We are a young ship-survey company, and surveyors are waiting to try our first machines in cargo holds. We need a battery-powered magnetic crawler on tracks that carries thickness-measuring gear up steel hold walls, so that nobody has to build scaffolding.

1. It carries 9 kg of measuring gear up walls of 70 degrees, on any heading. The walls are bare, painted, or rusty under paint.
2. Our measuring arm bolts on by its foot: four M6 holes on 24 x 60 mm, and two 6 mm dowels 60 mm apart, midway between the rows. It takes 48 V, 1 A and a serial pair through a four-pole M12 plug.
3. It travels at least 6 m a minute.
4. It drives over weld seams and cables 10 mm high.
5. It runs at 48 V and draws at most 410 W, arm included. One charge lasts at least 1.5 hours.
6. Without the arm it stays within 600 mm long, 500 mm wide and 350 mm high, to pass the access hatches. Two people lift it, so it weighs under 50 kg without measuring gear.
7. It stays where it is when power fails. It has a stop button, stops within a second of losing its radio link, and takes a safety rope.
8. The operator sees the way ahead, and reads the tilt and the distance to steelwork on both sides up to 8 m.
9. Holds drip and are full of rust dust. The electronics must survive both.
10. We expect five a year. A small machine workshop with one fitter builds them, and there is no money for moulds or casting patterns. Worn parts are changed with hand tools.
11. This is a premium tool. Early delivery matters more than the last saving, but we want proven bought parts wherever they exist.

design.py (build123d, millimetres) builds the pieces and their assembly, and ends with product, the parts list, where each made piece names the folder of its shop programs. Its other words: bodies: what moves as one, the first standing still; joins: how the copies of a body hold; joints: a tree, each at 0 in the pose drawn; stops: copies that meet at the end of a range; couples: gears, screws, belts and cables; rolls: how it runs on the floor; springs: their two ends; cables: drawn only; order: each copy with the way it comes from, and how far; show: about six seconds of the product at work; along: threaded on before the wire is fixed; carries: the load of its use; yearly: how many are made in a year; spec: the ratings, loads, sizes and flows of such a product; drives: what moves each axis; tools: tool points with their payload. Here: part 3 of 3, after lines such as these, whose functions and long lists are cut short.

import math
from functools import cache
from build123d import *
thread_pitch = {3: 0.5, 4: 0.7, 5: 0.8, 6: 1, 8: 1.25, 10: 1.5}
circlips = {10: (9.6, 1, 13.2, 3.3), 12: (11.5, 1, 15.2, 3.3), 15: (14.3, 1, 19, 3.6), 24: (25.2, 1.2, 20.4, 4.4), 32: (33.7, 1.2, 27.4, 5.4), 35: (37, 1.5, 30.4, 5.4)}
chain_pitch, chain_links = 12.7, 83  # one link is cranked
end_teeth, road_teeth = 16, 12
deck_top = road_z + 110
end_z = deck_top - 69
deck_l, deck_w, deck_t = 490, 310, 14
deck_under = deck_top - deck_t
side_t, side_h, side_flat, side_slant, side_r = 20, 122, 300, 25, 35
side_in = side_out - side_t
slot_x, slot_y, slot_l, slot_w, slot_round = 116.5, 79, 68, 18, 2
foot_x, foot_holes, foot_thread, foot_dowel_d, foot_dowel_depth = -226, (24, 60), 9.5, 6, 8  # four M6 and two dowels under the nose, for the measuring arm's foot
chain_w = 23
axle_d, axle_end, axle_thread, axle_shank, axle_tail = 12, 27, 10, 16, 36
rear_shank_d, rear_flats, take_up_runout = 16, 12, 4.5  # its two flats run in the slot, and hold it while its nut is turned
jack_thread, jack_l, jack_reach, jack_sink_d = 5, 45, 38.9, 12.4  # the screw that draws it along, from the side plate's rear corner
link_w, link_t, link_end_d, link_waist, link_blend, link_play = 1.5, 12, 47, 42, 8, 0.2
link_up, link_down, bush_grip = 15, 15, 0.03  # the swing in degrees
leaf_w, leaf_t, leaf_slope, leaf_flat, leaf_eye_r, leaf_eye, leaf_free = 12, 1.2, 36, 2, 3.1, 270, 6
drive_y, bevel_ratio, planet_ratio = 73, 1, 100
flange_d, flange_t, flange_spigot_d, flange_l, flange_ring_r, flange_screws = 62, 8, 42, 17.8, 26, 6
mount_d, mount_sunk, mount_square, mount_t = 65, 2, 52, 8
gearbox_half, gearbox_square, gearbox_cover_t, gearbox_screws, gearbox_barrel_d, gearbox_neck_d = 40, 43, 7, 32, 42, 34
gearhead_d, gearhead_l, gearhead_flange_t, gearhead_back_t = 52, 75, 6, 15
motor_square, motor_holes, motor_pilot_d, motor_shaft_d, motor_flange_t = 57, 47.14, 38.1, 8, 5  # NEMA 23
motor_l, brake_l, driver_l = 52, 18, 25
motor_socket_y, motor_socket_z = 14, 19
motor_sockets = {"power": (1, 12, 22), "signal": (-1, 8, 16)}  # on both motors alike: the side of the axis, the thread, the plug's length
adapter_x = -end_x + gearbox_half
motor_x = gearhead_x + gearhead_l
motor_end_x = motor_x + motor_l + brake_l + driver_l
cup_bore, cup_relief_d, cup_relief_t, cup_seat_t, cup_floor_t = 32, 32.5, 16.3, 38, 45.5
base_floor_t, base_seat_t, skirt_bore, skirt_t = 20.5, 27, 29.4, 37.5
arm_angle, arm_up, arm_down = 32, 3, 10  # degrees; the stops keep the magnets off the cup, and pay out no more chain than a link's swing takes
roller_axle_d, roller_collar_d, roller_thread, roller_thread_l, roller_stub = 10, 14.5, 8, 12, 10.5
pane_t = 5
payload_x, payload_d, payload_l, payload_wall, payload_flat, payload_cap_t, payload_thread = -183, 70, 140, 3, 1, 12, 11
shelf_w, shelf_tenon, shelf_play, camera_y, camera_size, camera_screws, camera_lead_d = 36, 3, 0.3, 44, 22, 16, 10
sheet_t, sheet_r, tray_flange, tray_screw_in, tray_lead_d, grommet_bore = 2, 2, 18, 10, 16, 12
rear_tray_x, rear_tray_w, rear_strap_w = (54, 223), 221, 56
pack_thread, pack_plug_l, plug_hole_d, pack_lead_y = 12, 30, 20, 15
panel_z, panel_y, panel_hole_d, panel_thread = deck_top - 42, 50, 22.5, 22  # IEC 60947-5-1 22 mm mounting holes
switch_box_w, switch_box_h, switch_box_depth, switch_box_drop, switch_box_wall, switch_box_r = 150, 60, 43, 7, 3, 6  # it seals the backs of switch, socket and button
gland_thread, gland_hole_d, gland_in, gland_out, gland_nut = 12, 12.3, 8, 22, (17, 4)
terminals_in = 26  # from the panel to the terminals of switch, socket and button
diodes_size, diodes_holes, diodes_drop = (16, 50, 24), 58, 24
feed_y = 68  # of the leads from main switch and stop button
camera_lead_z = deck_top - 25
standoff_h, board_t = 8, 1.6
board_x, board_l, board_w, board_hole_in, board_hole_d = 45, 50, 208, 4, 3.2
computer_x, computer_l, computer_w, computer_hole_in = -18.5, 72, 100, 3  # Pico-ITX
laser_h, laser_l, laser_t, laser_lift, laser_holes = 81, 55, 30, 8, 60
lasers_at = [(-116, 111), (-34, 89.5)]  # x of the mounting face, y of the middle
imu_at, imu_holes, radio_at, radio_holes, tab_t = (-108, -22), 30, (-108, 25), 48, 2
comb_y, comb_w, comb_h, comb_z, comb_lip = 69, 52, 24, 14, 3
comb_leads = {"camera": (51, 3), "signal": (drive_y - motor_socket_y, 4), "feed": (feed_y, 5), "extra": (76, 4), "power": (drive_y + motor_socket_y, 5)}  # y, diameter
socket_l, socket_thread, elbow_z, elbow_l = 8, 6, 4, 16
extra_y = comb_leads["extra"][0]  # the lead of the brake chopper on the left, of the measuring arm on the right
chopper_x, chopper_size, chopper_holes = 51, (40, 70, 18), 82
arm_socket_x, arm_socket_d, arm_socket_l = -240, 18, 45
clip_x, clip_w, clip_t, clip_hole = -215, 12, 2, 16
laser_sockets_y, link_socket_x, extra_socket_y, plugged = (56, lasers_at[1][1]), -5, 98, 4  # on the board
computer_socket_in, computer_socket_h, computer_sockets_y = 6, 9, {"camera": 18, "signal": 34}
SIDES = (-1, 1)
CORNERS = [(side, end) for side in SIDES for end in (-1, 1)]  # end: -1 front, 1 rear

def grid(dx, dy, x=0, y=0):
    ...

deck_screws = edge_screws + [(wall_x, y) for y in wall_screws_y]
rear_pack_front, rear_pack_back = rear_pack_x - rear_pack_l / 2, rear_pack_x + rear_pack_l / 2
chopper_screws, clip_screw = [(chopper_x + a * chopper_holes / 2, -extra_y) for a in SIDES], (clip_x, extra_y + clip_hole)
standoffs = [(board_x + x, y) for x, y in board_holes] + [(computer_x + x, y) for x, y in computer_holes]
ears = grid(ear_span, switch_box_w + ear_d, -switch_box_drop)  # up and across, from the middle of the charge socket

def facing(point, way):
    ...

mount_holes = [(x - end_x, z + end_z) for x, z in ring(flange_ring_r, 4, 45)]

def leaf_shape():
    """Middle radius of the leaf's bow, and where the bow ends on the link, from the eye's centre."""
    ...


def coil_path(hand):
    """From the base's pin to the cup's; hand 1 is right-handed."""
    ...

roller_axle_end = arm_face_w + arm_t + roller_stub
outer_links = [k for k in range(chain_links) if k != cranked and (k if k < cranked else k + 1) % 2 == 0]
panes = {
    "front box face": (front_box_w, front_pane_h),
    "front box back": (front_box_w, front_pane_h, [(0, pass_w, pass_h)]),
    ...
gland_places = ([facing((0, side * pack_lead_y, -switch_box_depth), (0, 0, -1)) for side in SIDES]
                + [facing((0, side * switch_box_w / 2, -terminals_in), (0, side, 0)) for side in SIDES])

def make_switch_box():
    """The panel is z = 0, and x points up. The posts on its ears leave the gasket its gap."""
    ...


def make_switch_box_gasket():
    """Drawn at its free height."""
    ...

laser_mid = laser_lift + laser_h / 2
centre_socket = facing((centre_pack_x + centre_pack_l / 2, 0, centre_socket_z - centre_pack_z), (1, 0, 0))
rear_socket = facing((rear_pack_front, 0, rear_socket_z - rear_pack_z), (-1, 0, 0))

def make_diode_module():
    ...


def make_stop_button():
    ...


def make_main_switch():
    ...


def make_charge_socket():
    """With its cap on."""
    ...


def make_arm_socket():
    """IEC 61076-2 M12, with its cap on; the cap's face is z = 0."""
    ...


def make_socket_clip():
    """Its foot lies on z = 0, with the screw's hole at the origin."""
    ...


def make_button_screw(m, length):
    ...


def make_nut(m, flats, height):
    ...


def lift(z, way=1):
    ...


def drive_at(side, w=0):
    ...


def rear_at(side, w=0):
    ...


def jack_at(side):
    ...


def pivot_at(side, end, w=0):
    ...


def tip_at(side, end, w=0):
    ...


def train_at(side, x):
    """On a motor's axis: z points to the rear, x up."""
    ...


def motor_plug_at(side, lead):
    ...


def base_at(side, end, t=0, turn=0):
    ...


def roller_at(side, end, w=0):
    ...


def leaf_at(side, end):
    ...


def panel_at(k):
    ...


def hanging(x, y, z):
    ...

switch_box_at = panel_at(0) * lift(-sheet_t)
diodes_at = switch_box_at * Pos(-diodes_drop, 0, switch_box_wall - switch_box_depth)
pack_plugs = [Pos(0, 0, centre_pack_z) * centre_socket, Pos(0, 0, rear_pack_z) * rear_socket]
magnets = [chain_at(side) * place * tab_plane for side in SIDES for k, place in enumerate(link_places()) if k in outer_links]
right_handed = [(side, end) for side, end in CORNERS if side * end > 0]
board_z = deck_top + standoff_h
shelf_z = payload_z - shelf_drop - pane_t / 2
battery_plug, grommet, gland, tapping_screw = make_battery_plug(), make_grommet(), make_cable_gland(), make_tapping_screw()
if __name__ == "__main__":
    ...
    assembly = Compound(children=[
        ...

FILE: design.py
        facing((arm_socket_x, extra_y, camera_lead_z), (1, 0, 0)) * make_arm_socket(),  # Arm socket-1
        hanging(*clip_screw, deck_under) * make_socket_clip(),  # Socket clip-1
        hanging(*clip_screw, deck_under - clip_t) * make_button_screw(4, 10),  # Clip screw-1
        panel_at(-1) * make_main_switch(),  # Main switch-1
        panel_at(0) * make_charge_socket(),  # Charge socket-1
        panel_at(1) * make_stop_button(),  # Stop button-1
        *[panel_at(k) * lift(-sheet_t, -1) * make_nut(panel_thread, 26, 5) for k in (-1, 0, 1)],  # Panel nut
        switch_box_at * make_switch_box(),  # Switch box-1
        switch_box_at * make_switch_box_gasket(),  # Switch box gasket-1
        *[panel_at(0) * Pos(ear) * tapping_screw for ear in ears],  # Switch box screw
        *[switch_box_at * place * gland for place in gland_places],  # Cable gland
        *[switch_box_at * place * lift(-switch_box_wall, -1) * make_nut(gland_thread, *gland_nut) for place in gland_places],  # Gland nut
        diodes_at * make_diode_module(),  # Diode module-1
        *[diodes_at * Pos(0, side * diodes_holes / 2, tab_t) * tapping_screw for side in SIDES],  # Diode screw
    ])


# ================================================================ product

def copies(name, first, count=1):
    return [f"{name}-{first + k}" for k in range(count)]


def block(name, n, count):
    """The n-th set of so many copies."""
    return copies(name, (n - 1) * count + 1, count)


def put(names, way=None, travel=60, **more):
    return {"put": [names] if isinstance(names, str) else names, **({"from": list(way), "travel": travel} if way else {}), **more}


def group(name, *steps):
    return {"group": name, "steps": list(steps)}


def made(name, material, finish, **more):
    return {name: {"folder": name.lower().replace(" ", "_").replace("-", "_"), "material": material, "finish": finish, **more}}


def bought(what, *names, **more):
    return {name: {"bought": what, **more} for name in names}


def thread(d, start, way, length, male=False, pitch=None):
    return {"male": male, "d": d, "pitch": pitch or thread_pitch[d], "from": list(start), "to": list(Vector(start) + Vector(way) * length)}


X, Z = Vector(1, 0, 0), Vector(0, 0, 1)
ALLOY, SHEET, STEEL, SHAFT = "aluminium 6061-T6", "aluminium 5052-H32", "steel C45", "alloy steel 42CrMo4"
YELLOW, TURQUOISE, GREY, PLATE = "#e9ea0c paint", "#00c4c8 paint", "#a8a8b4 zinc steel", "#d0d2e0 anodised aluminium"
BRIGHT, BLUE_ZINC, STAINLESS = "zinc steel", "#9aa8cc zinc steel", "stainless steel"
GEARBOX = "right-angle bevel gearbox 1:1, case-hardened mitre gears of module 2.5 with 15 teeth, 16 mm hollow output shaft, 30 Nm, 45 Nm peak"
GEARHEAD = "planetary gearbox 52 mm, three stages, 100:1, NEMA 23 input, 30 Nm, 45 Nm peak"
MOTOR = "brushless servo motor NEMA 23, IP65, 48 V 134 W, 0.32 Nm at 4000 rpm, with driver, encoder and 0.5 Nm power-off brake"
roller_threads = [thread(roller_thread, (0, 0, roller_axle_end), -Z, roller_thread_l, True)]
axle_threads = [thread(axle_thread, (0, 0, -axle_tail), Z, axle_tail - side_t + 1, True)]
panel_threads = [thread(panel_thread, (0, 0, 0), -Z, 12, True, 1.5)]

pieces = {
    **made("Deck", ALLOY, "#f4f8f8 anodised aluminium"), **made("Left side plate", ALLOY, PLATE), **made("Right side plate", ALLOY, PLATE), **made("Cross wall", ALLOY, "aluminium"),
    **made("Pivot axle", SHAFT, BLUE_ZINC, threads=axle_threads), **made("Rear axle", SHAFT, BLUE_ZINC, threads=axle_threads + [thread(jack_thread, (rear_shank_d / 2, 0, -side_t / 2), -X, rear_shank_d)]), **made("Swing link", ALLOY, "#a8a8b4 anodised aluminium"),
    **made("Drive sprocket", STEEL, GREY), **made("Rear sprocket", STEEL, GREY), **made("Pivot sprocket", STEEL, GREY), **made("Tip sprocket", STEEL, GREY),
    **made("Leaf spring", SHAFT, "#b4c6e4 zinc flake steel"), **made("Leaf cap", "stainless steel 303", "stainless steel"),
    **made("Bearing flange", ALLOY, "#9aa8cc anodised aluminium"), **made("Drive shaft", SHAFT, "zinc steel"), **made("End washer", STEEL, BLUE_ZINC), **made("Adapter", ALLOY, "aluminium"), **made("Coupling sleeve", SHAFT, "zinc steel"),
    **made("Seal sleeve", "stainless steel 303", "stainless steel"),
    # The magnets pass close to the tensioners, whose outsides are therefore of aluminium and austenitic steel.
    **made("Tensioner bracket", ALLOY, YELLOW), **made("Tensioner base", "stainless steel 303", YELLOW), **made("Tensioner cup", ALLOY, YELLOW), **made("Tensioner arm", "stainless steel 304", YELLOW),
    **made("Right-hand spring", "spring steel", "blackened steel"), **made("Left-hand spring", "spring steel", "blackened steel"),
    **made("Roller axle", SHAFT, "zinc steel", threads=roller_threads), **made("Roller barrel", "stainless steel 303", "stainless steel"), **made("Roller flange", "PA6", "#d9b896 plastic"),
    **{name: piece for part in (*panes, "cleat", "payload tube", "payload cap", "camera shelf") for name, piece in made(part.capitalize(), "acrylic", "clear").items()},
    **made("Centre tray", SHEET, "aluminium"), **made("Rear tray", SHEET, "aluminium"), **made("Laser stand", SHEET, "aluminium"), **made("Power board", "FR4", "green plastic"),
    **made("Switch box", "PA12", "light grey paint"),

    **bought("roller chain 08B-1 with K1 attachments, 83 links", "Chain", material="steel", finish="zinc steel", grams=900),
    **bought("neodymium block magnet 40 x 22 x 9 with rounded edges and two counterbored holes, nickel plated, 200 N on bare steel", "Magnet", material="neodymium", finish="nickel", grams=55),

    **bought(GEARBOX, "Gearbox housing", finish=TURQUOISE, material="aluminium", grams=370, threads=[thread(4, (gearbox_half, y, z), -X, gearbox_cover_t + 3) for y, z in grid(gearbox_screws, gearbox_screws)]),
    **bought(GEARBOX, "Bevel wheel", finish="steel", material="steel", grams=235), **bought(GEARBOX, "Bevel pinion", finish="steel", material="steel", grams=120),
    **bought(GEARHEAD, "Gearhead case", finish="steel", material="steel", grams=720, threads=[thread(4, (x, y, gearhead_l), -Z, 10) for x, y in grid(motor_holes, motor_holes)]),
    **bought(GEARHEAD, "Gearhead carrier", finish="steel", material="steel", grams=270), **bought(GEARHEAD, "Gearhead sun", finish="steel", material="steel", grams=40),
    **bought(MOTOR, "Motor case", finish="black paint", material="aluminium", grams=220), **bought(MOTOR, "Motor stator", finish="copper", material="steel", grams=370),
    **bought(MOTOR, "Motor rotor", finish="steel", material="steel", grams=180), **bought(MOTOR, "Motor brake", finish="steel", material="steel", grams=280),
    **bought(MOTOR, "Motor driver", finish="black paint", material="aluminium", grams=150,
             threads=[thread(size, (motor_socket_z, -side * motor_socket_y, motor_l + brake_l + driver_l), Z, socket_l, True, 1) for side, size, _ in motor_sockets.values()]),
    **bought("M12 cable plug, T-coded, IP67, 63 V 12 A", "Motor plug", finish="black plastic", material="PA6", grams=20, threads=[thread(12, (0, 0, 0), -Z, socket_thread, pitch=1)]),
    **bought("M8 cable plug, A-coded, IP67", "Serial plug", finish="black plastic", material="PA6", grams=8, threads=[thread(8, (0, 0, 0), -Z, socket_thread, pitch=1)]),
    **bought("M12 cable plug, L-coded, IP67, 63 V 16 A", "Battery plug", finish="black plastic", material="PA6", grams=25, threads=[thread(pack_thread, (0, 0, 0), -Z, socket_thread, True, 1)]),
    **bought("M12 cable socket with cap, keyed, four poles, IP67, 60 V 4 A", "Arm socket", finish="black plastic", material="PA6", grams=20),
    **bought("rubber-lined P-clip 18 x 12", "Socket clip", finish="stainless steel", material="stainless steel 304", grams=7),
    **bought("M8 cable plug, keyed", "Laser plug", finish="light grey plastic", material="PA6", grams=8, threads=[thread(8, (0, 0, 0), -Z, socket_thread, pitch=1)]),
    # All bearings have two rubber seals; the balls are left out
    **bought("double-row ball bearing 3901-2RS, 12 x 24 x 10", "Road bearing inner", "Road bearing outer", finish="steel", material="steel"),
    **bought("BEARING 6003", "Drive bearing inner", "Drive bearing outer"), **bought("BEARING 6000", "Roller bearing inner", "Roller bearing outer"),
    **bought("double-row ball bearing 3201-2RS, 12 x 32 x 15.9", "Rear bearing inner", "Rear bearing outer", finish="steel", material="steel"),
    **bought("wrapped bronze bush with PTFE lining, ISO 3547, 15 x 17 x 10, 140 MPa", "Link bush", finish="bronze", material="phosphor bronze"),
    **bought("radial shaft seal 22 x 30 x 4 NBR", "Shaft seal", finish="black rubber", material="rubber NBR"), **bought("ORING 29x1.5", "Cup O-ring"),
    **{name: {"bought": f"circlip DIN {471 if size < 20 else 472} {size} x {circlips[size][1]}, stainless", "finish": "stainless steel", "material": "stainless spring steel 301", "flexible": True}
       for name, size in (("Roller circlip", 10), ("Axle circlip", 12), ("Link circlip", 15), ("Road bore circlip", 24), ("Rear bore circlip", 32), ("Flange circlip", 35))},
    **bought("parallel key DIN 6885 A 4 x 4 x 18", "Coupling key", finish="steel", material="steel"), **bought("parallel key DIN 6885 A 5 x 5 x 20", "Drive key", finish="steel", material="steel"),
    **bought("spring pin ISO 8752 4 x 8", "Spring pin", finish="steel", material="spring steel"), **bought("ISO2338 6x20", "Stop pin"), **bought("ISO2338 6x12", "Base pin", "Cup pin"), **bought("ISO2338 4x16", "Gearbox dowel"),
    **bought("eye bolt DIN 580 M8", "Rope eye", finish="zinc steel", material="steel", threads=[thread(8, (0, 0, 0), -Z, 13, True)]),
    **bought("ISO4762 M5x20", "Deck screw", finish=BRIGHT), **bought("ISO4762 M5x25", "Wall screw", finish=BRIGHT),
    **bought("ISO4762 M6x40", "Leaf screw"), **bought("ISO4762 M4x20", "Gearbox screw", finish=BRIGHT), **bought("ISO4762 M4x16", "Adapter screw", "Flange screw", finish=BRIGHT),
    **bought("ISO4762 M4x12", "Gearhead screw", "Motor screw", finish=BRIGHT), **bought("ISO4762 M4x25", "Housing screw"),
    **bought("ISO4017 M6x12", "End screw", finish=BLUE_ZINC), **bought("ISO4017 M6x16", "Bracket bolt", finish=BRIGHT), **bought("ISO4017 M8x16", "Arm bolt", finish=BRIGHT),
    **bought("ISO10642 M8x20", "Base screw", finish=BRIGHT), **bought("ISO10642 M5x45", "Jack screw", finish=BRIGHT),
    **bought("ISO4762 M4x10", "Magnet screw", finish=STAINLESS), **bought("ISO4762 M3x6", "Keeper screw", finish=STAINLESS),
    **bought("ISO7380 M3x6", "Board screw", finish=BRIGHT), **bought("ISO7380 M3x8", "Sensor screw", finish=BRIGHT), **bought("ISO7380 M3x10", "Camera screw", finish=BRIGHT),
    **bought("ISO7380 M4x10", "Stand screw", "Laser screw", "Tray screw", "Chopper screw", "Clip screw", finish=BRIGHT),
    **bought("ISO7040 M10", "Axle nut"), **bought("ISO10511 M4", "Gearbox nut", finish=BRIGHT), **bought("ISO4032 M4", "Magnet nut", finish=STAINLESS), **bought("ISO7040 M8", "Roller nut", finish=BRIGHT), **bought("ISO7089 M6", "Leaf washer"),
    **bought("large washer 10.5 x 30 x 2.5, ISO 7093", "Axle washer", finish=BRIGHT, material="steel"),
    **bought("hexagon standoff M3 x 8, male-female", "Standoff", finish="nickel", material="brass", threads=[thread(3, (0, 0, 0), -Z, 6, True), thread(3, (0, 0, standoff_h), -Z, standoff_h - 2)]),
    **bought("split cable entry insert, five ways", "Cable comb", finish="light grey rubber", material="rubber EPDM"),
    **bought("cable grommet 12 x 16 x 2", "Grommet", finish="black rubber", material="rubber EPDM"),
    **bought("split cable bung 3 x 11 x 16, for a 10 mm hole", "Lead seal", finish="light grey rubber", material="rubber EPDM"),
    **bought("self-adhesive closed-cell EPDM sponge strip 5 x 2", "Hood gasket", finish="light grey rubber", material="foam", grams=2),
    **bought("brake chopper (shunt regulator) with its resistor, potted, cuts in at 56 V, 100 W", "Brake chopper", finish="aluminium", material="aluminium", grams=120),
    **bought("single-board computer Pico-ITX, 5 V 10 W", "Computer", finish="#b9c4c0 paint", material="FR4", grams=160),
    **bought("attitude and heading sensor with GPS, USB 5 V", "Attitude unit", finish="aluminium", material="aluminium", grams=23),
    **bought("radio modem 2.4 GHz, USB 5 V", "Radio", finish="light grey plastic", material="ABS", grams=60),
    **bought("CMOS camera 752 x 480, USB 5 V", "Camera", finish="aluminium", material="aluminium", grams=25, threads=[thread(3, (a * camera_screws / 2, 0, 0), Z, 7) for a in SIDES]),
    **bought("laser range finder 0.1 to 10.1 m, 24 V 2.4 W, 0-10 V output", "Range finder", finish="#dfe2e6 plastic", material="PC", grams=120,
             threads=[thread(4, (a * laser_holes / 2, 0, 0), Z, 10) for a in SIDES] + [thread(8, (0, 0, laser_t), Z, socket_l, True, 1)]),
    **{name: {"bought": f"sealed lithium-ion battery 48 V {ah} Ah with protection board, fuse, thermistor and a blocking diode in its charge port", "finish": "#2d4f8c plastic", "material": "ABS", "grams": grams,
              "threads": [thread(pack_thread, socket.position, -socket.z_axis.direction, socket_l, pitch=1)]}
       for name, ah, grams, socket in (("Centre battery", 3.5, 800, centre_socket), ("Rear battery", 15, 3300, rear_socket))},
    **bought("dual ideal-diode module with terminals, potted, 60 V, 2 x 15 A", "Diode module", finish="black plastic", material="ABS", grams=35),
    **bought("non-slip hook-and-loop strap 20 x 400", "Centre strap", finish="black fabric", material="fabric", grams=10),
    **bought("non-slip hook-and-loop strap 20 x 500", "Rear strap", finish="black fabric", material="fabric", grams=12),
    **bought("emergency stop button 22 mm, IP67, two break contacts", "Stop button", finish="red plastic", material="PA6", grams=50, threads=panel_threads),
    **bought("rotary main switch 22 mm, IP67, 60 V 20 A", "Main switch", finish="black plastic", material="PA6", grams=50, threads=panel_threads),
    **bought("charge socket 22 mm with screw cap, IP67, 60 V 10 A", "Charge socket", finish="black plastic", material="PA6", grams=30, threads=panel_threads),
    **bought("panel nut M22 x 1.5", "Panel nut", finish="black plastic", material="PA6", threads=[thread(panel_thread, (0, 0, 0), Z, 5, pitch=1.5)]),
    **bought("GLAND M12", "Cable gland"), **bought("gland lock nut M12 x 1.5", "Gland nut", finish="black plastic", material="PA6", threads=[thread(gland_thread, (0, 0, 0), Z, gland_nut[1], pitch=1.5)]),
    **bought("self-adhesive closed-cell EPDM sponge strip 3 x 2", "Switch box gasket", finish="light grey rubber", material="foam", grams=1),
    **bought("TAPPING 2.9x9.5", "Switch box screw", "Diode screw", finish=STAINLESS),
}

bodies, joints, joins, stops, couples, springs, drives = {"frame": ["Deck-1"]}, [], [], [], [], [], []
order = [put("Cross wall-1")]
gear_steps, drive_steps, tensioner_steps, track_steps = [], [], [], []


def hinge(name, on, at, axis, members, **more):
    bodies[name] = members
    joints.append({"name": name, "type": "hinge", "on": on, "moves": name, "at": list(at.position), "axis": list(axis), **more})


def on_chain(name, wheel, s, hand):
    couples.append({"follows": name, "drive": f"{hand} track", "between": [wheel, f"Drive sprocket-{s}"], "belt": f"Chain-{s}"})


def locked(screw, nut, n):
    """The thread is set in medium threadlocker."""
    joins.append([f"{screw}-{n}", f"{nut}-{n}", "glue"])


def bearing(name, n, shaft, housing):
    # Rings that turn against the load sit tight (k5, K7) and the others are a push fit; the seats are drawn at nominal size and all called press
    joins.extend([[f"{name} inner-{n}", shaft, "press"], [f"{name} outer-{n}", housing, "press"]])
    return [f"{name} inner-{n}", f"{name} outer-{n}"]


FORWARD = (0, -1, 0)  # a wheel that turns about this axis drives the crawler to the front
for s, side, hand in ((1, -1, "left"), (2, 1, "right")):
    out, plate = Vector(0, side, 0), f"{hand.capitalize()} side plate-1"
    wheel_key, sprocket_key = block("Drive key", s, 2)
    hinge(f"{hand} track", "frame", drive_at(side, chain_w), FORWARD, [f"{p}-{s}" for p in ("Drive sprocket", "Drive shaft", "Seal sleeve", "Bevel wheel", "Drive bearing inner", "End washer", "End screw")] + [wheel_key, sprocket_key])
    hinge(f"{hand} pinion", "frame", train_at(side, adapter_x), X, [f"{p}-{s}" for p in ("Bevel pinion", "Coupling sleeve", "Gearhead carrier")] + block("Coupling key", s, 2))
    hinge(f"{hand} rotor", "frame", train_at(side, motor_x), X, [f"Motor rotor-{s}", f"Gearhead sun-{s}"])
    hinge(f"{hand} rear sprocket", "frame", rear_at(side, chain_w), FORWARD, [f"{p}-{s}" for p in ("Rear sprocket", "Rear bearing outer", "Rear bore circlip")])
    couples += [{"follows": f"{hand} pinion", "drive": f"{hand} track", "ratio": side * bevel_ratio, "between": [f"Bevel pinion-{s}", f"Bevel wheel-{s}"], "unit": True},
                {"follows": f"{hand} rotor", "drive": f"{hand} pinion", "ratio": planet_ratio, "between": [f"Gearhead sun-{s}", f"Gearhead carrier-{s}"], "unit": True}]
    on_chain(f"{hand} rear sprocket", f"Rear sprocket-{s}", s, hand)
    drives.append({"joint": f"{hand} track", "by": [f"Motor stator-{s}", f"Motor rotor-{s}"], "rated": 27, "peak": 45, "speed": 240, "brake": True})
    joins += [[f"Shaft seal-{s}", f"Bearing flange-{s}", "press"], [f"Gearbox dowel-{s}", plate, "press"]]
    locked("End screw", "Drive shaft", s)

    order += [put(plate, out), put(block("Wall screw", s, 2), out)]
    gear_steps += [
        put(block("Stop pin", s, 2), out), put(block("Pivot axle", s, 2) + [f"Rear axle-{s}"], out), put(f"Jack screw-{s}", jack_at(side).x_axis.direction),
        put(block("Axle washer", s, 3), -out, 20), put(block("Axle nut", s, 3), -out, 20),
        group(f"{hand} idler", put(f"Rear sprocket-{s}"), put(bearing("Rear bearing", s, f"Rear axle-{s}", f"Rear sprocket-{s}"), -out), put(f"Rear bore circlip-{s}", -out)),
        put(f"@{hand} idler", out), put(f"Axle circlip-{8 + s}", out)]
    drive_steps += [
        group(f"{hand} drive", put([f"{p}-{s}" for p in ("Gearbox housing", "Bevel wheel", "Bevel pinion")]), put(f"Coupling key-{2 * s - 1}", Z), put(f"Coupling sleeve-{s}", X),
              put(f"Adapter-{s}", X), put(block("Adapter screw", s, 4), X),
              group(f"{hand} gearhead", put([f"{p}-{s}" for p in ("Gearhead case", "Gearhead carrier", "Gearhead sun")]), put(f"Coupling key-{2 * s}", Z)), put(f"@{hand} gearhead", X), put(block("Gearhead screw", s, 4), X, 90),
              put([f"Motor {p}-{s}" for p in ("case", "stator", "rotor", "brake", "driver")], X), put(block("Motor screw", s, 4), X, 120)),
        put(f"@{hand} drive", path=[list(-out * (mount_sunk + 0.5)), list(-X * 330)]), put(f"Gearbox dowel-{s}", out),
        *[put(nut, path=[list(-out * 0.5), list(Z * math.copysign(80, z - end_z))]) for nut, (_, z) in zip(block("Gearbox nut", s, 4), mount_holes)], put(block("Gearbox screw", s, 4), out),
        group(f"{hand} cartridge", put(f"Bearing flange-{s}"), put(f"Shaft seal-{s}", -out), put(bearing("Drive bearing", s, f"Drive shaft-{s}", f"Bearing flange-{s}"), -out), put(f"Flange circlip-{s}", -out),
              put(f"Drive shaft-{s}", -out), put(f"Seal sleeve-{s}", out), put([wheel_key, sprocket_key], drive_at(side).x_axis.direction)),
        put(f"@{hand} cartridge", out, 100), put(block("Flange screw", s, flange_screws), out), put(f"Drive sprocket-{s}", out), put(f"End washer-{s}", out), put(f"End screw-{s}", out)]

    count, bench = len(outer_links), [put(f"Chain-{s}")]  # the magnets go on the open chain, on a wooden bench
    for k in range((s - 1) * count, s * count):
        way = magnets[k].z_axis.direction
        bench += [put(f"Magnet-{k + 1}", way, 20), put(block("Magnet screw", k + 1, 2), way, 20), put(block("Magnet nut", k + 1, 2), -way, 20)]
        for n in (2 * k + 1, 2 * k + 2):
            locked("Magnet screw", "Magnet nut", n)
    track_steps += [group(f"{hand} chain", *bench), put(f"@{hand} chain", in_place="wound")]

    for end, place in ((-1, "front"), (1, "rear")):
        c, n, name = (side, end), CORNERS.index((side, end)) + 1, f"{hand} {place}"
        inner_ring, outer_ring = block("Roller bearing inner", n, 2), block("Roller bearing outer", n, 2)
        coil_name = f"Right-hand spring-{s}" if c in right_handed else f"Left-hand spring-{s}"
        hinge(f"{name} link", "frame", pivot_at(*c, link_w + link_t / 2), (0, end, 0), [f"Swing link-{n}", f"Link bush-{n}", f"Road bearing outer-{4 + n}", f"Road bore circlip-{4 + n}"], range=[-link_down, link_up])
        hinge(f"{name} pivot sprocket", "frame", pivot_at(*c, chain_w), FORWARD, [f"Pivot sprocket-{n}", f"Road bearing outer-{n}", f"Road bore circlip-{n}"])
        hinge(f"{name} tip sprocket", f"{name} link", tip_at(*c, chain_w), FORWARD, [f"Tip sprocket-{n}", f"Road bearing inner-{4 + n}", f"Axle circlip-{4 + n}"])
        hinge(f"{name} tensioner", "frame", base_at(*c, (cup_relief_t + skirt_t) / 2), (0, end, 0),
              [f"{p}-{n}" for p in ("Tensioner cup", "Cup pin", "Tensioner arm", "Arm bolt", "Roller axle", "Roller nut", "Roller circlip")] + [f"Spring pin-{4 + n}"] + inner_ring, range=[-arm_down, arm_up])
        hinge(f"{name} roller", f"{name} tensioner", roller_at(*c, chain_w), FORWARD, [f"Roller barrel-{n}"] + block("Roller flange", n, 2) + outer_ring)
        for joint, piece in (("pivot sprocket", "Pivot sprocket"), ("tip sprocket", "Tip sprocket"), ("roller", "Roller barrel")):
            on_chain(f"{name} {joint}", f"{piece}-{n}", s, hand)
        stops += [{"joint": f"{name} link", "at": at, "between": [f"Swing link-{n}", f"Stop pin-{n}"]} for at in (-link_down, link_up)]
        stops += [{"joint": f"{name} tensioner", "at": at, "between": [f"Tensioner cup-{n}", f"Keeper screw-{n}"]} for at in (-arm_down, arm_up)]
        helix = coil_path(side * end)
        springs += [{"copy": f"Leaf spring-{n}", "from": ["frame", list(leaf_at(*c).position)], "to": [f"{name} link", list((leaf_at(*c) * Pos(leaf_shape()[1] + X * leaf_flat)).position)]},
                    {"copy": coil_name, "from": ["frame", list((base_at(*c) * Pos(helix @ 0)).position)], "to": [f"{name} tensioner", list((base_at(*c) * Pos(helix @ 1)).position)]}]
        joins += [[f"Stop pin-{n}", plate, "press"], [f"Link bush-{n}", f"Swing link-{n}", "press"], [f"Spring pin-{n}", f"Tensioner base-{n}", "press"], [f"Spring pin-{4 + n}", f"Tensioner cup-{n}", "press"],
                  [f"Base pin-{n}", f"Tensioner base-{n}", "press"], [f"Cup pin-{n}", f"Tensioner cup-{n}", "press"], *[[flange, f"Roller barrel-{n}", how] for flange in block("Roller flange", n, 2) for how in ("press", "snap")]]
        for pair in (("Keeper screw", "Tensioner base"), ("Base screw", "Tensioner base"), ("Arm bolt", "Tensioner cup"), ("Leaf screw", "Leaf cap")):
            locked(*pair, n)
        gear_steps += [
            group(f"{name} link", put(f"Swing link-{n}"), put(f"Link bush-{n}", -out), put(bearing("Road bearing", 4 + n, f"Tip sprocket-{n}", f"Swing link-{n}"), out), put(f"Road bore circlip-{4 + n}", out),
                  put(f"Tip sprocket-{n}", out), put(f"Axle circlip-{4 + n}", -out)),
            put(f"@{name} link", out), put(f"Link circlip-{n}", out),
            group(f"{name} idler", put(f"Pivot sprocket-{n}"), put(bearing("Road bearing", n, f"Pivot axle-{n}", f"Pivot sprocket-{n}"), -out), put(f"Road bore circlip-{n}", -out)),
            put(f"@{name} idler", out), put(f"Axle circlip-{n}", out),
            put(f"Leaf screw-{n}", -out), put(f"Leaf washer-{n}", out), put(f"Leaf spring-{n}", out), put(f"Leaf cap-{n}", out)]
        tensioner_steps += [
            group(f"{name} tensioner", put(f"Tensioner base-{n}"), put(f"Spring pin-{n}", -out), put(f"Base pin-{n}", out), put(f"Cup O-ring-{n}", out), put(coil_name, out),
                  group(f"{name} cup", put(f"Tensioner cup-{n}"), put(f"Cup pin-{n}", -out)), put(f"@{name} cup", out),
                  put(f"Keeper screw-{n}", -Z), put(f"Tensioner bracket-{n}", -out), put(f"Base screw-{n}", -out), put(f"Spring pin-{4 + n}", out)),
            put(f"@{name} tensioner", Z, 100), put(block("Bracket bolt", n, 2), Z),
            # No press force passes the balls: the outboard bearing goes on the axle by its inner ring, then into the barrel by its outer ring;
            # the inboard one is pressed by both rings at once, with the barrel's face and the axle's collar on a stepped anvil.
            group(f"{name} roller", put(f"Roller barrel-{n}"), put(f"Roller flange-{2 * n - 1}", -out), put(f"Roller flange-{2 * n}", out),
                  group(f"{name} roller axle", put(f"Roller axle-{n}"), put(bearing("Roller bearing", 2 * n, f"Roller axle-{n}", f"Roller barrel-{n}"), -out)), put(f"@{name} roller axle", out),
                  put(bearing("Roller bearing", 2 * n - 1, f"Roller axle-{n}", f"Roller barrel-{n}"), -out), put(f"Roller circlip-{n}", -out)),
            put(f"@{name} roller", path=[list(-Z * 10), list(out * 80)]), put(f"Tensioner arm-{n}", out), put(f"Arm bolt-{n}", out), put(f"Roller nut-{n}", out)]


def hood(box, first_cleat, cleat_walls):
    """The panes and cleats of one box are cemented together."""
    face, back, lid, ends = f"{box} face-1", f"{box} back-1", f"{box} lid-1", copies(f"{box} end", 1, 2)
    cleats = copies("Cleat", first_cleat, 4)
    joins.extend([[wall, lid, "glue"] for wall in (face, back, *ends)] + [[end, wall, "glue"] for end in ends for wall in (face, back)] + [[cleat, f"{box} {wall}", "glue"] for cleat, wall in zip(cleats, cleat_walls)])
    return group(box, put(lid), put(ends, -Z), put(face, -X), put(back, X), put(cleats, -Z))


joins += [[f"{place} strap-{k + 1}", f"{place} {piece}-1", "tie"] for place, count in (("Centre", 1), ("Rear", 2)) for k in range(count) for piece in ("battery", "tray")]
# The two boxes are cemented into one hood, and the tube's caps are bedded in clear silicone.
joins += [["Front box back-1", "Rear box face-1", "glue"], ["Hood gasket-1", "Deck-1", "glue"], ["Switch box gasket-1", "Rear tray-1", "glue"], ["Socket clip-1", "Arm socket-1", "clamp"],
          *[[cap, "Payload tube-1", "glue"] for cap in copies("Payload cap", 1, 2)], *[[seal, "Deck-1", "press"] for seal in copies("Lead seal", 1, 2)]]
order += gear_steps + drive_steps + [
    group("deck", put("Deck-1"), put("Rope eye-1", -Z), put("Brake chopper-1", -Z), put(copies("Chopper screw", 1, 2), -Z),
          group("arm socket", put("Socket clip-1"), put("Arm socket-1", -X)), put("@arm socket", -Z), put("Clip screw-1", -Z),
          group("payload", put("Payload tube-1"), put("Payload cap-1", (0, -1, 0)),
                group("cameras", put("Camera shelf-1"), put(copies("Camera", 1, 2), Z), put(copies("Camera screw", 1, 4), -Z)), put("@cameras", (0, 1, 0), 150), put("Payload cap-2", (0, 1, 0))),
          put("@payload", Z), put(copies("Housing screw", 9, 2) + copies("Lead seal", 1, 2), -Z)),
    put("@deck", Z, 100), put(copies("Deck screw", 1, len(deck_screws)), Z), *track_steps, *tensioner_steps,
    put(copies("Standoff", 1, len(standoffs)), Z), put(["Power board-1", "Computer-1", "Attitude unit-1", "Radio-1"], Z), put(copies("Board screw", 1, len(standoffs)) + copies("Sensor screw", 1, 4), Z),
    put(copies("Laser stand", 1, 4), Z), put(copies("Stand screw", 1, 8), Z),
    *[step for k in (2, 4, 1, 3) for step in (put(f"Range finder-{k}", Z, 100), put(block("Laser screw", k, 2), path=[list(-X * 12), list(Z * 100)]), put(f"Laser plug-{k}", path=[list(X * 8), list(Z * 100)]))],
    put(copies("Motor plug", 1, 2) + copies("Serial plug", 1, 2), X), put("Hood gasket-1", Z, 120), put(copies("Cable comb", 1, 2), Z),
    group("hood", hood("Front box", 1, ("face-1", "face-1", "back-1", "back-1")), put("@Front box"), hood("Rear box", 5, ("end-1", "end-2", "end-1", "end-2")), put("@Rear box", X)),
    put("@hood", Z, 170), put(copies("Housing screw", 1, 8), -Z, 150),
    group("centre battery", put("Centre tray-1"), put("Centre battery-1", Z, 100), put("Centre strap-1", in_place="tied")), put("@centre battery", -Z, 130), put(copies("Tray screw", 1, 4), -Z, 130),
    group("rear battery", put("Rear tray-1"), put(copies("Grommet", 1, 2), -X, 20), put(["Main switch-1", "Charge socket-1", "Stop button-1"], X), put(copies("Panel nut", 1, 3), -X), put("Switch box gasket-1", -X),
          group("switch box", put("Switch box-1"), put(copies("Cable gland", 1, 2), -X), put("Cable gland-3", (0, 1, 0)), put("Cable gland-4", (0, -1, 0)), put(copies("Gland nut", 1, 2), X),
                *[put(f"Gland nut-{n}", path=[[0, way * 6, 0], list(X * 60)]) for n, way in ((3, -1), (4, 1))], put("Diode module-1", X), put(copies("Diode screw", 1, 2), X)),
          put("@switch box", path=[list(-X * 45), list(Z * 100)]), put(copies("Switch box screw", 1, 4), X), put("Rear battery-1", Z, 130), put(copies("Rear strap", 1, 2), in_place="tied")),
    put("@rear battery", -Z, 130), put(copies("Tray screw", 5, 4), -Z, 130), put("Battery plug-1", path=[list(X * 48), list(-Z * 80)]), put("Battery plug-2", path=[list(-X * 16), list(-Z * 60)])]


def cable(d, *corners, finish="light grey rubber"):
    """A lead on the frame along these corners, bent at 3.2 diameters."""
    points = [Vector(p) for p in corners]
    ways = [(b - a).normalized() for a, b in zip(points, points[1:])]
    through = [(points[0], ways[0])]
    for corner, before, after in zip(points[1:], ways, ways[1:]):
        r, half = 3.2 * d, math.radians(before.get_angle(after)) / 2
        middle = corner + (after - before).normalized() * r * (1 / math.cos(half) - 1)
        through += [(corner - before * r * math.tan(half), before), (middle, (before + after).normalized()), (corner + after * r * math.tan(half), after)]
    return {"d": d, "finish": finish, "through": [["frame", list(p), list(way)] for p, way in through + [(points[-1], ways[-1])]]}


def up_the_slot(side, lead, z):
    """From the level z under the deck, up through its slot, to the level of the comb."""
    return [(slot_x + 1, side * comb_leads[lead][0], level) for level in (z, deck_top + comb_z)]


def over_the_board(side, lead, height, socket):
    """From the comb, over the power board, down into a socket."""
    x, y = board_x + board_l / 2 + 2, side * comb_leads[lead][0]
    return [(x, y, deck_top + comb_z), (x, y, deck_top + height), (*socket[:2], deck_top + height), socket]


def to_computer(side, lead, height):
    return over_the_board(side, lead, height, (computer_edge, side * computer_sockets_y[lead], computer_top))


def to_board(side):
    return up_the_slot(side, "extra", camera_lead_z) + over_the_board(side, "extra", 42, (board_x, side * extra_socket_y, board_z + 9))


computer_edge, computer_top = computer_x + computer_l / 2 - computer_socket_in, board_z + board_t + computer_socket_h
board_front, board_rear, socket_z = board_x - board_l / 2 + plugged, board_x + board_l / 2 - plugged, deck_top + comb_z
plug_x, plug_z = motor_end_x + socket_l + motor_sockets["power"][2], end_z + motor_socket_z
terminals_x, terminal_r, loop_y, bay_x = rear_tray_x[1] - terminals_in, 10, side_in - 9, 13.5
diodes_z, diodes_top, diodes_in_x = panel_z - diodes_drop, panel_z - diodes_drop + diodes_size[0] / 2, terminals_x + 7
# The motors are alike, not mirrored: on the left the serial lead crosses over the power lead on the way to the slot.
inner_y, outer_y = motor_socket_y - drive_y, -motor_socket_y - drive_y
crossing = {"power": [(plug_x + 16, inner_y, plug_z), *[(slot_x + 2.5, outer_y, z) for z in (plug_z, socket_z)]],
            "signal": [(plug_x + 7, outer_y, plug_z), *[(slot_x - 3.5, inner_y, z) for z in (plug_z + 19, socket_z)]]}


def from_motor(side, lead):
    start = (motor_plug_at(side, lead) * lift(motor_sockets[lead][2])).position
    return [start, *(up_the_slot(side, lead, plug_z) if side > 0 else crossing[lead])]


def from_pack(plug, side):
    start = (plug * lift(pack_plug_l)).position
    return [start, (bay_x, 0, start.Z), *[(x, side * pack_lead_y, z) for x, z in ((bay_x, panel_z), (diodes_in_x, panel_z), (diodes_in_x, diodes_top))]]


# Rails, all:
#   48 V, 8.5 A (15 A fuse F1): each battery through its own ideal diode in the switch box, so that neither can feed the other or an open plug, then through the main switch to J1 of the power board.
#     The charge socket feeds the charge port of each battery, behind its blocking diode, by a third core of the same leads.
#   48 V for the drives, switched by relay K1 and transistor Q2 in series, 2 x 3.3 A rated and 5.5 A peak, with each driver set to draw 150 W at most: J2 and J3 to the driver of each motor,
#     J10 through the 3 A fuse F3 to the measuring arm's socket (1 A, and its serial pair), and J11 to the brake chopper, which holds the rail under 56 V on the way down.
#     Q5 and 15 ohms precharge this rail with 3.6 A at most, and Q2 closes 0.3 s later. U6 reads back the voltage behind K1, Q2 and K2: the computer won't start with one of them stuck.
#   48 V for the brakes, 0.25 A, taken ahead of K1 through the 3 A fuse F2 and switched by relay K2: pin 3 of J2 and J3. The motors can't feed it.
#   24 V, 0.5 A, from U1 behind F2: the four range finders (J6 to J9; U4 converts their 0-10 V for the computer's I2C bus) and the coils of K1 and K2.
#   5 V, 3 A, from U2 behind F2, clamped by D7: the computer (J5), which feeds cameras, attitude unit and radio over USB.
#   The stop button's two contacts (J4) break the feed and the return of both coils, and the timer U3 drops both 0.1 s after the computer's last pulse: each cuts the drives and closes the brakes.
#   The computer pulses only while it hears the radio, and has K2 release the brakes only once both drivers hold torque.
#   Q2 and Q5 break the drives' current first, and K1 then opens without an arc.
#   Each driver reads its own encoder, and has a serial lead to the computer.
cables = [
    *[cable(5, *from_pack(plug, side), finish="red rubber") for plug, side in zip(pack_plugs, SIDES)],  # batteries: plus, minus and charge, 3 x 1 mm2 in FEP
    cable(4, (arm_socket_x + arm_socket_l, extra_y, camera_lead_z), *to_board(1)),  # the measuring arm's supply and serial pair
    cable(4, (chopper_x + chopper_size[1] / 2, -extra_y, camera_lead_z), *to_board(-1)),  # brake chopper, 2 x 0.75 mm2 in FEP
    cable(4, (terminals_x, 0, diodes_top), (terminals_x, 0, panel_z - terminal_r), finish="red rubber"),  # charging
    cable(4, (terminals_x, -diodes_size[1] / 2, diodes_z), (terminals_x, -panel_y, diodes_z), (terminals_x, -panel_y, panel_z - terminal_r), finish="red rubber"),  # diodes to main switch
    cable(4, *[(x, 0, z) for x, z in ((board_x + link_socket_x, board_z + 9), (board_x + link_socket_x, deck_top + 33), (computer_edge, deck_top + 33), (computer_edge, computer_top))]),  # 5 V, watchdog, brake release, I2C, the arm's serial pair
    *[cable(3, (x + 22, y, deck_top + 8), (x + 32, y, deck_top + 8), (x + 46, y, socket_z), (2 * computer_x - computer_edge - 5, y, socket_z)) for x, y in (imu_at, radio_at)],  # attitude unit, radio
]
for side in SIDES:
    (front_x, front_y), (rear_x, rear_y) = [(x + laser_t + socket_l + elbow_z, side * y) for x, y in lasers_at]
    power_y, pass_y = side * comb_leads["power"][0], side * laser_sockets_y[0]
    cables += [
        cable(5, *[(x, side * y, panel_z) for x, y in ((terminals_x, panel_y + terminal_r), (terminals_x, loop_y), (rear_pack_back, loop_y), (rear_pack_back, feed_y))],
              *up_the_slot(side, "feed", panel_z), (board_rear, side * feed_y, socket_z)),  # left: main switch to J1; right: stop button to J4; the loop lets the tray down
        cable(5, *from_motor(side, "power"), (board_rear, power_y, socket_z)),  # motor and brake, 4 x 0.75 mm2 in FEP
        cable(4, *from_motor(side, "signal"), *to_computer(side, "signal", 42)),  # the driver's serial lead
        cable(3, *[(payload_x, side * camera_y, z) for z in (shelf_z + pane_t, camera_lead_z)], (plug_x, side * camera_y, camera_lead_z), *up_the_slot(side, "camera", camera_lead_z), *to_computer(side, "camera", 36)),  # camera
        cable(3, (front_x, front_y - side * elbow_l, deck_top + laser_mid), (front_x, pass_y, deck_top + laser_mid), (front_x, pass_y, socket_z), (board_front, pass_y, socket_z)),  # front range finder
        cable(3, (rear_x, rear_y, deck_top + laser_mid - elbow_l), (rear_x, rear_y, socket_z), (board_front, rear_y, socket_z)),  # rear range finder
    ]


def advance(mm, seconds, front=0, rear=0):
    move = {"roll": mm}
    for hand in ("left", "right"):
        move[f"{hand} track"] = round(360 * mm / (end_teeth * chain_pitch))
        for place, lifted in (("front", front), ("rear", rear)):
            move |= {f"{hand} {place} link": lifted, f"{hand} {place} tensioner": -0.28 * (front + rear)}
    return {"move": move, "seconds": seconds}


product = {
    "name": "Magnetic track crawler for ship hull inspection",
    "yearly": 5,
    "pieces": pieces, "bodies": bodies, "joins": joins, "joints": joints, "stops": stops, "couples": couples, "springs": springs, "drives": drives, "cables": cables, "order": order,
    "rolls": {"along": [-1, 0, 0], "wheels": []},
    # It is rated for 70 degrees at 50 kg, on any heading; each drive then gives 9 of its 27 Nm. The uphill magnet of each track bears 43 N nose up and 75 N nose down,
    # and tips off at 117 N on bare steel and at 88 N on paint (150 N a magnet). On rust (100 N) it tilts, and the taut chain shares the load with the next: the track peels at 110 N.
    # The twenty magnets on the wall need a friction of 0.11 on bare steel, 0.15 on paint and 0.21 on rust.
    # A vertical wall needs the anti-tip cart, an accessory.
    "tools": [{"on": "Deck-1", "at": [foot_x, 0, deck_under], "payload_kg": 9}],
    "carries": [{"on": ["Deck-1"], "newtons": 90}],
    "show": [advance(130, 1), advance(230, 0.8, front=8), advance(313, 0.7, rear=8), advance(410, 0.8), advance(0, 3)],
    # The drives were sized for 50 kg with the 9 kg of arm, probe and reserve, which are not drawn: 41 kg is an estimate.
    "spec": {"grams": 41000, "size": [deck_l, 430, None], "volts": 48, "watts": 410},
}
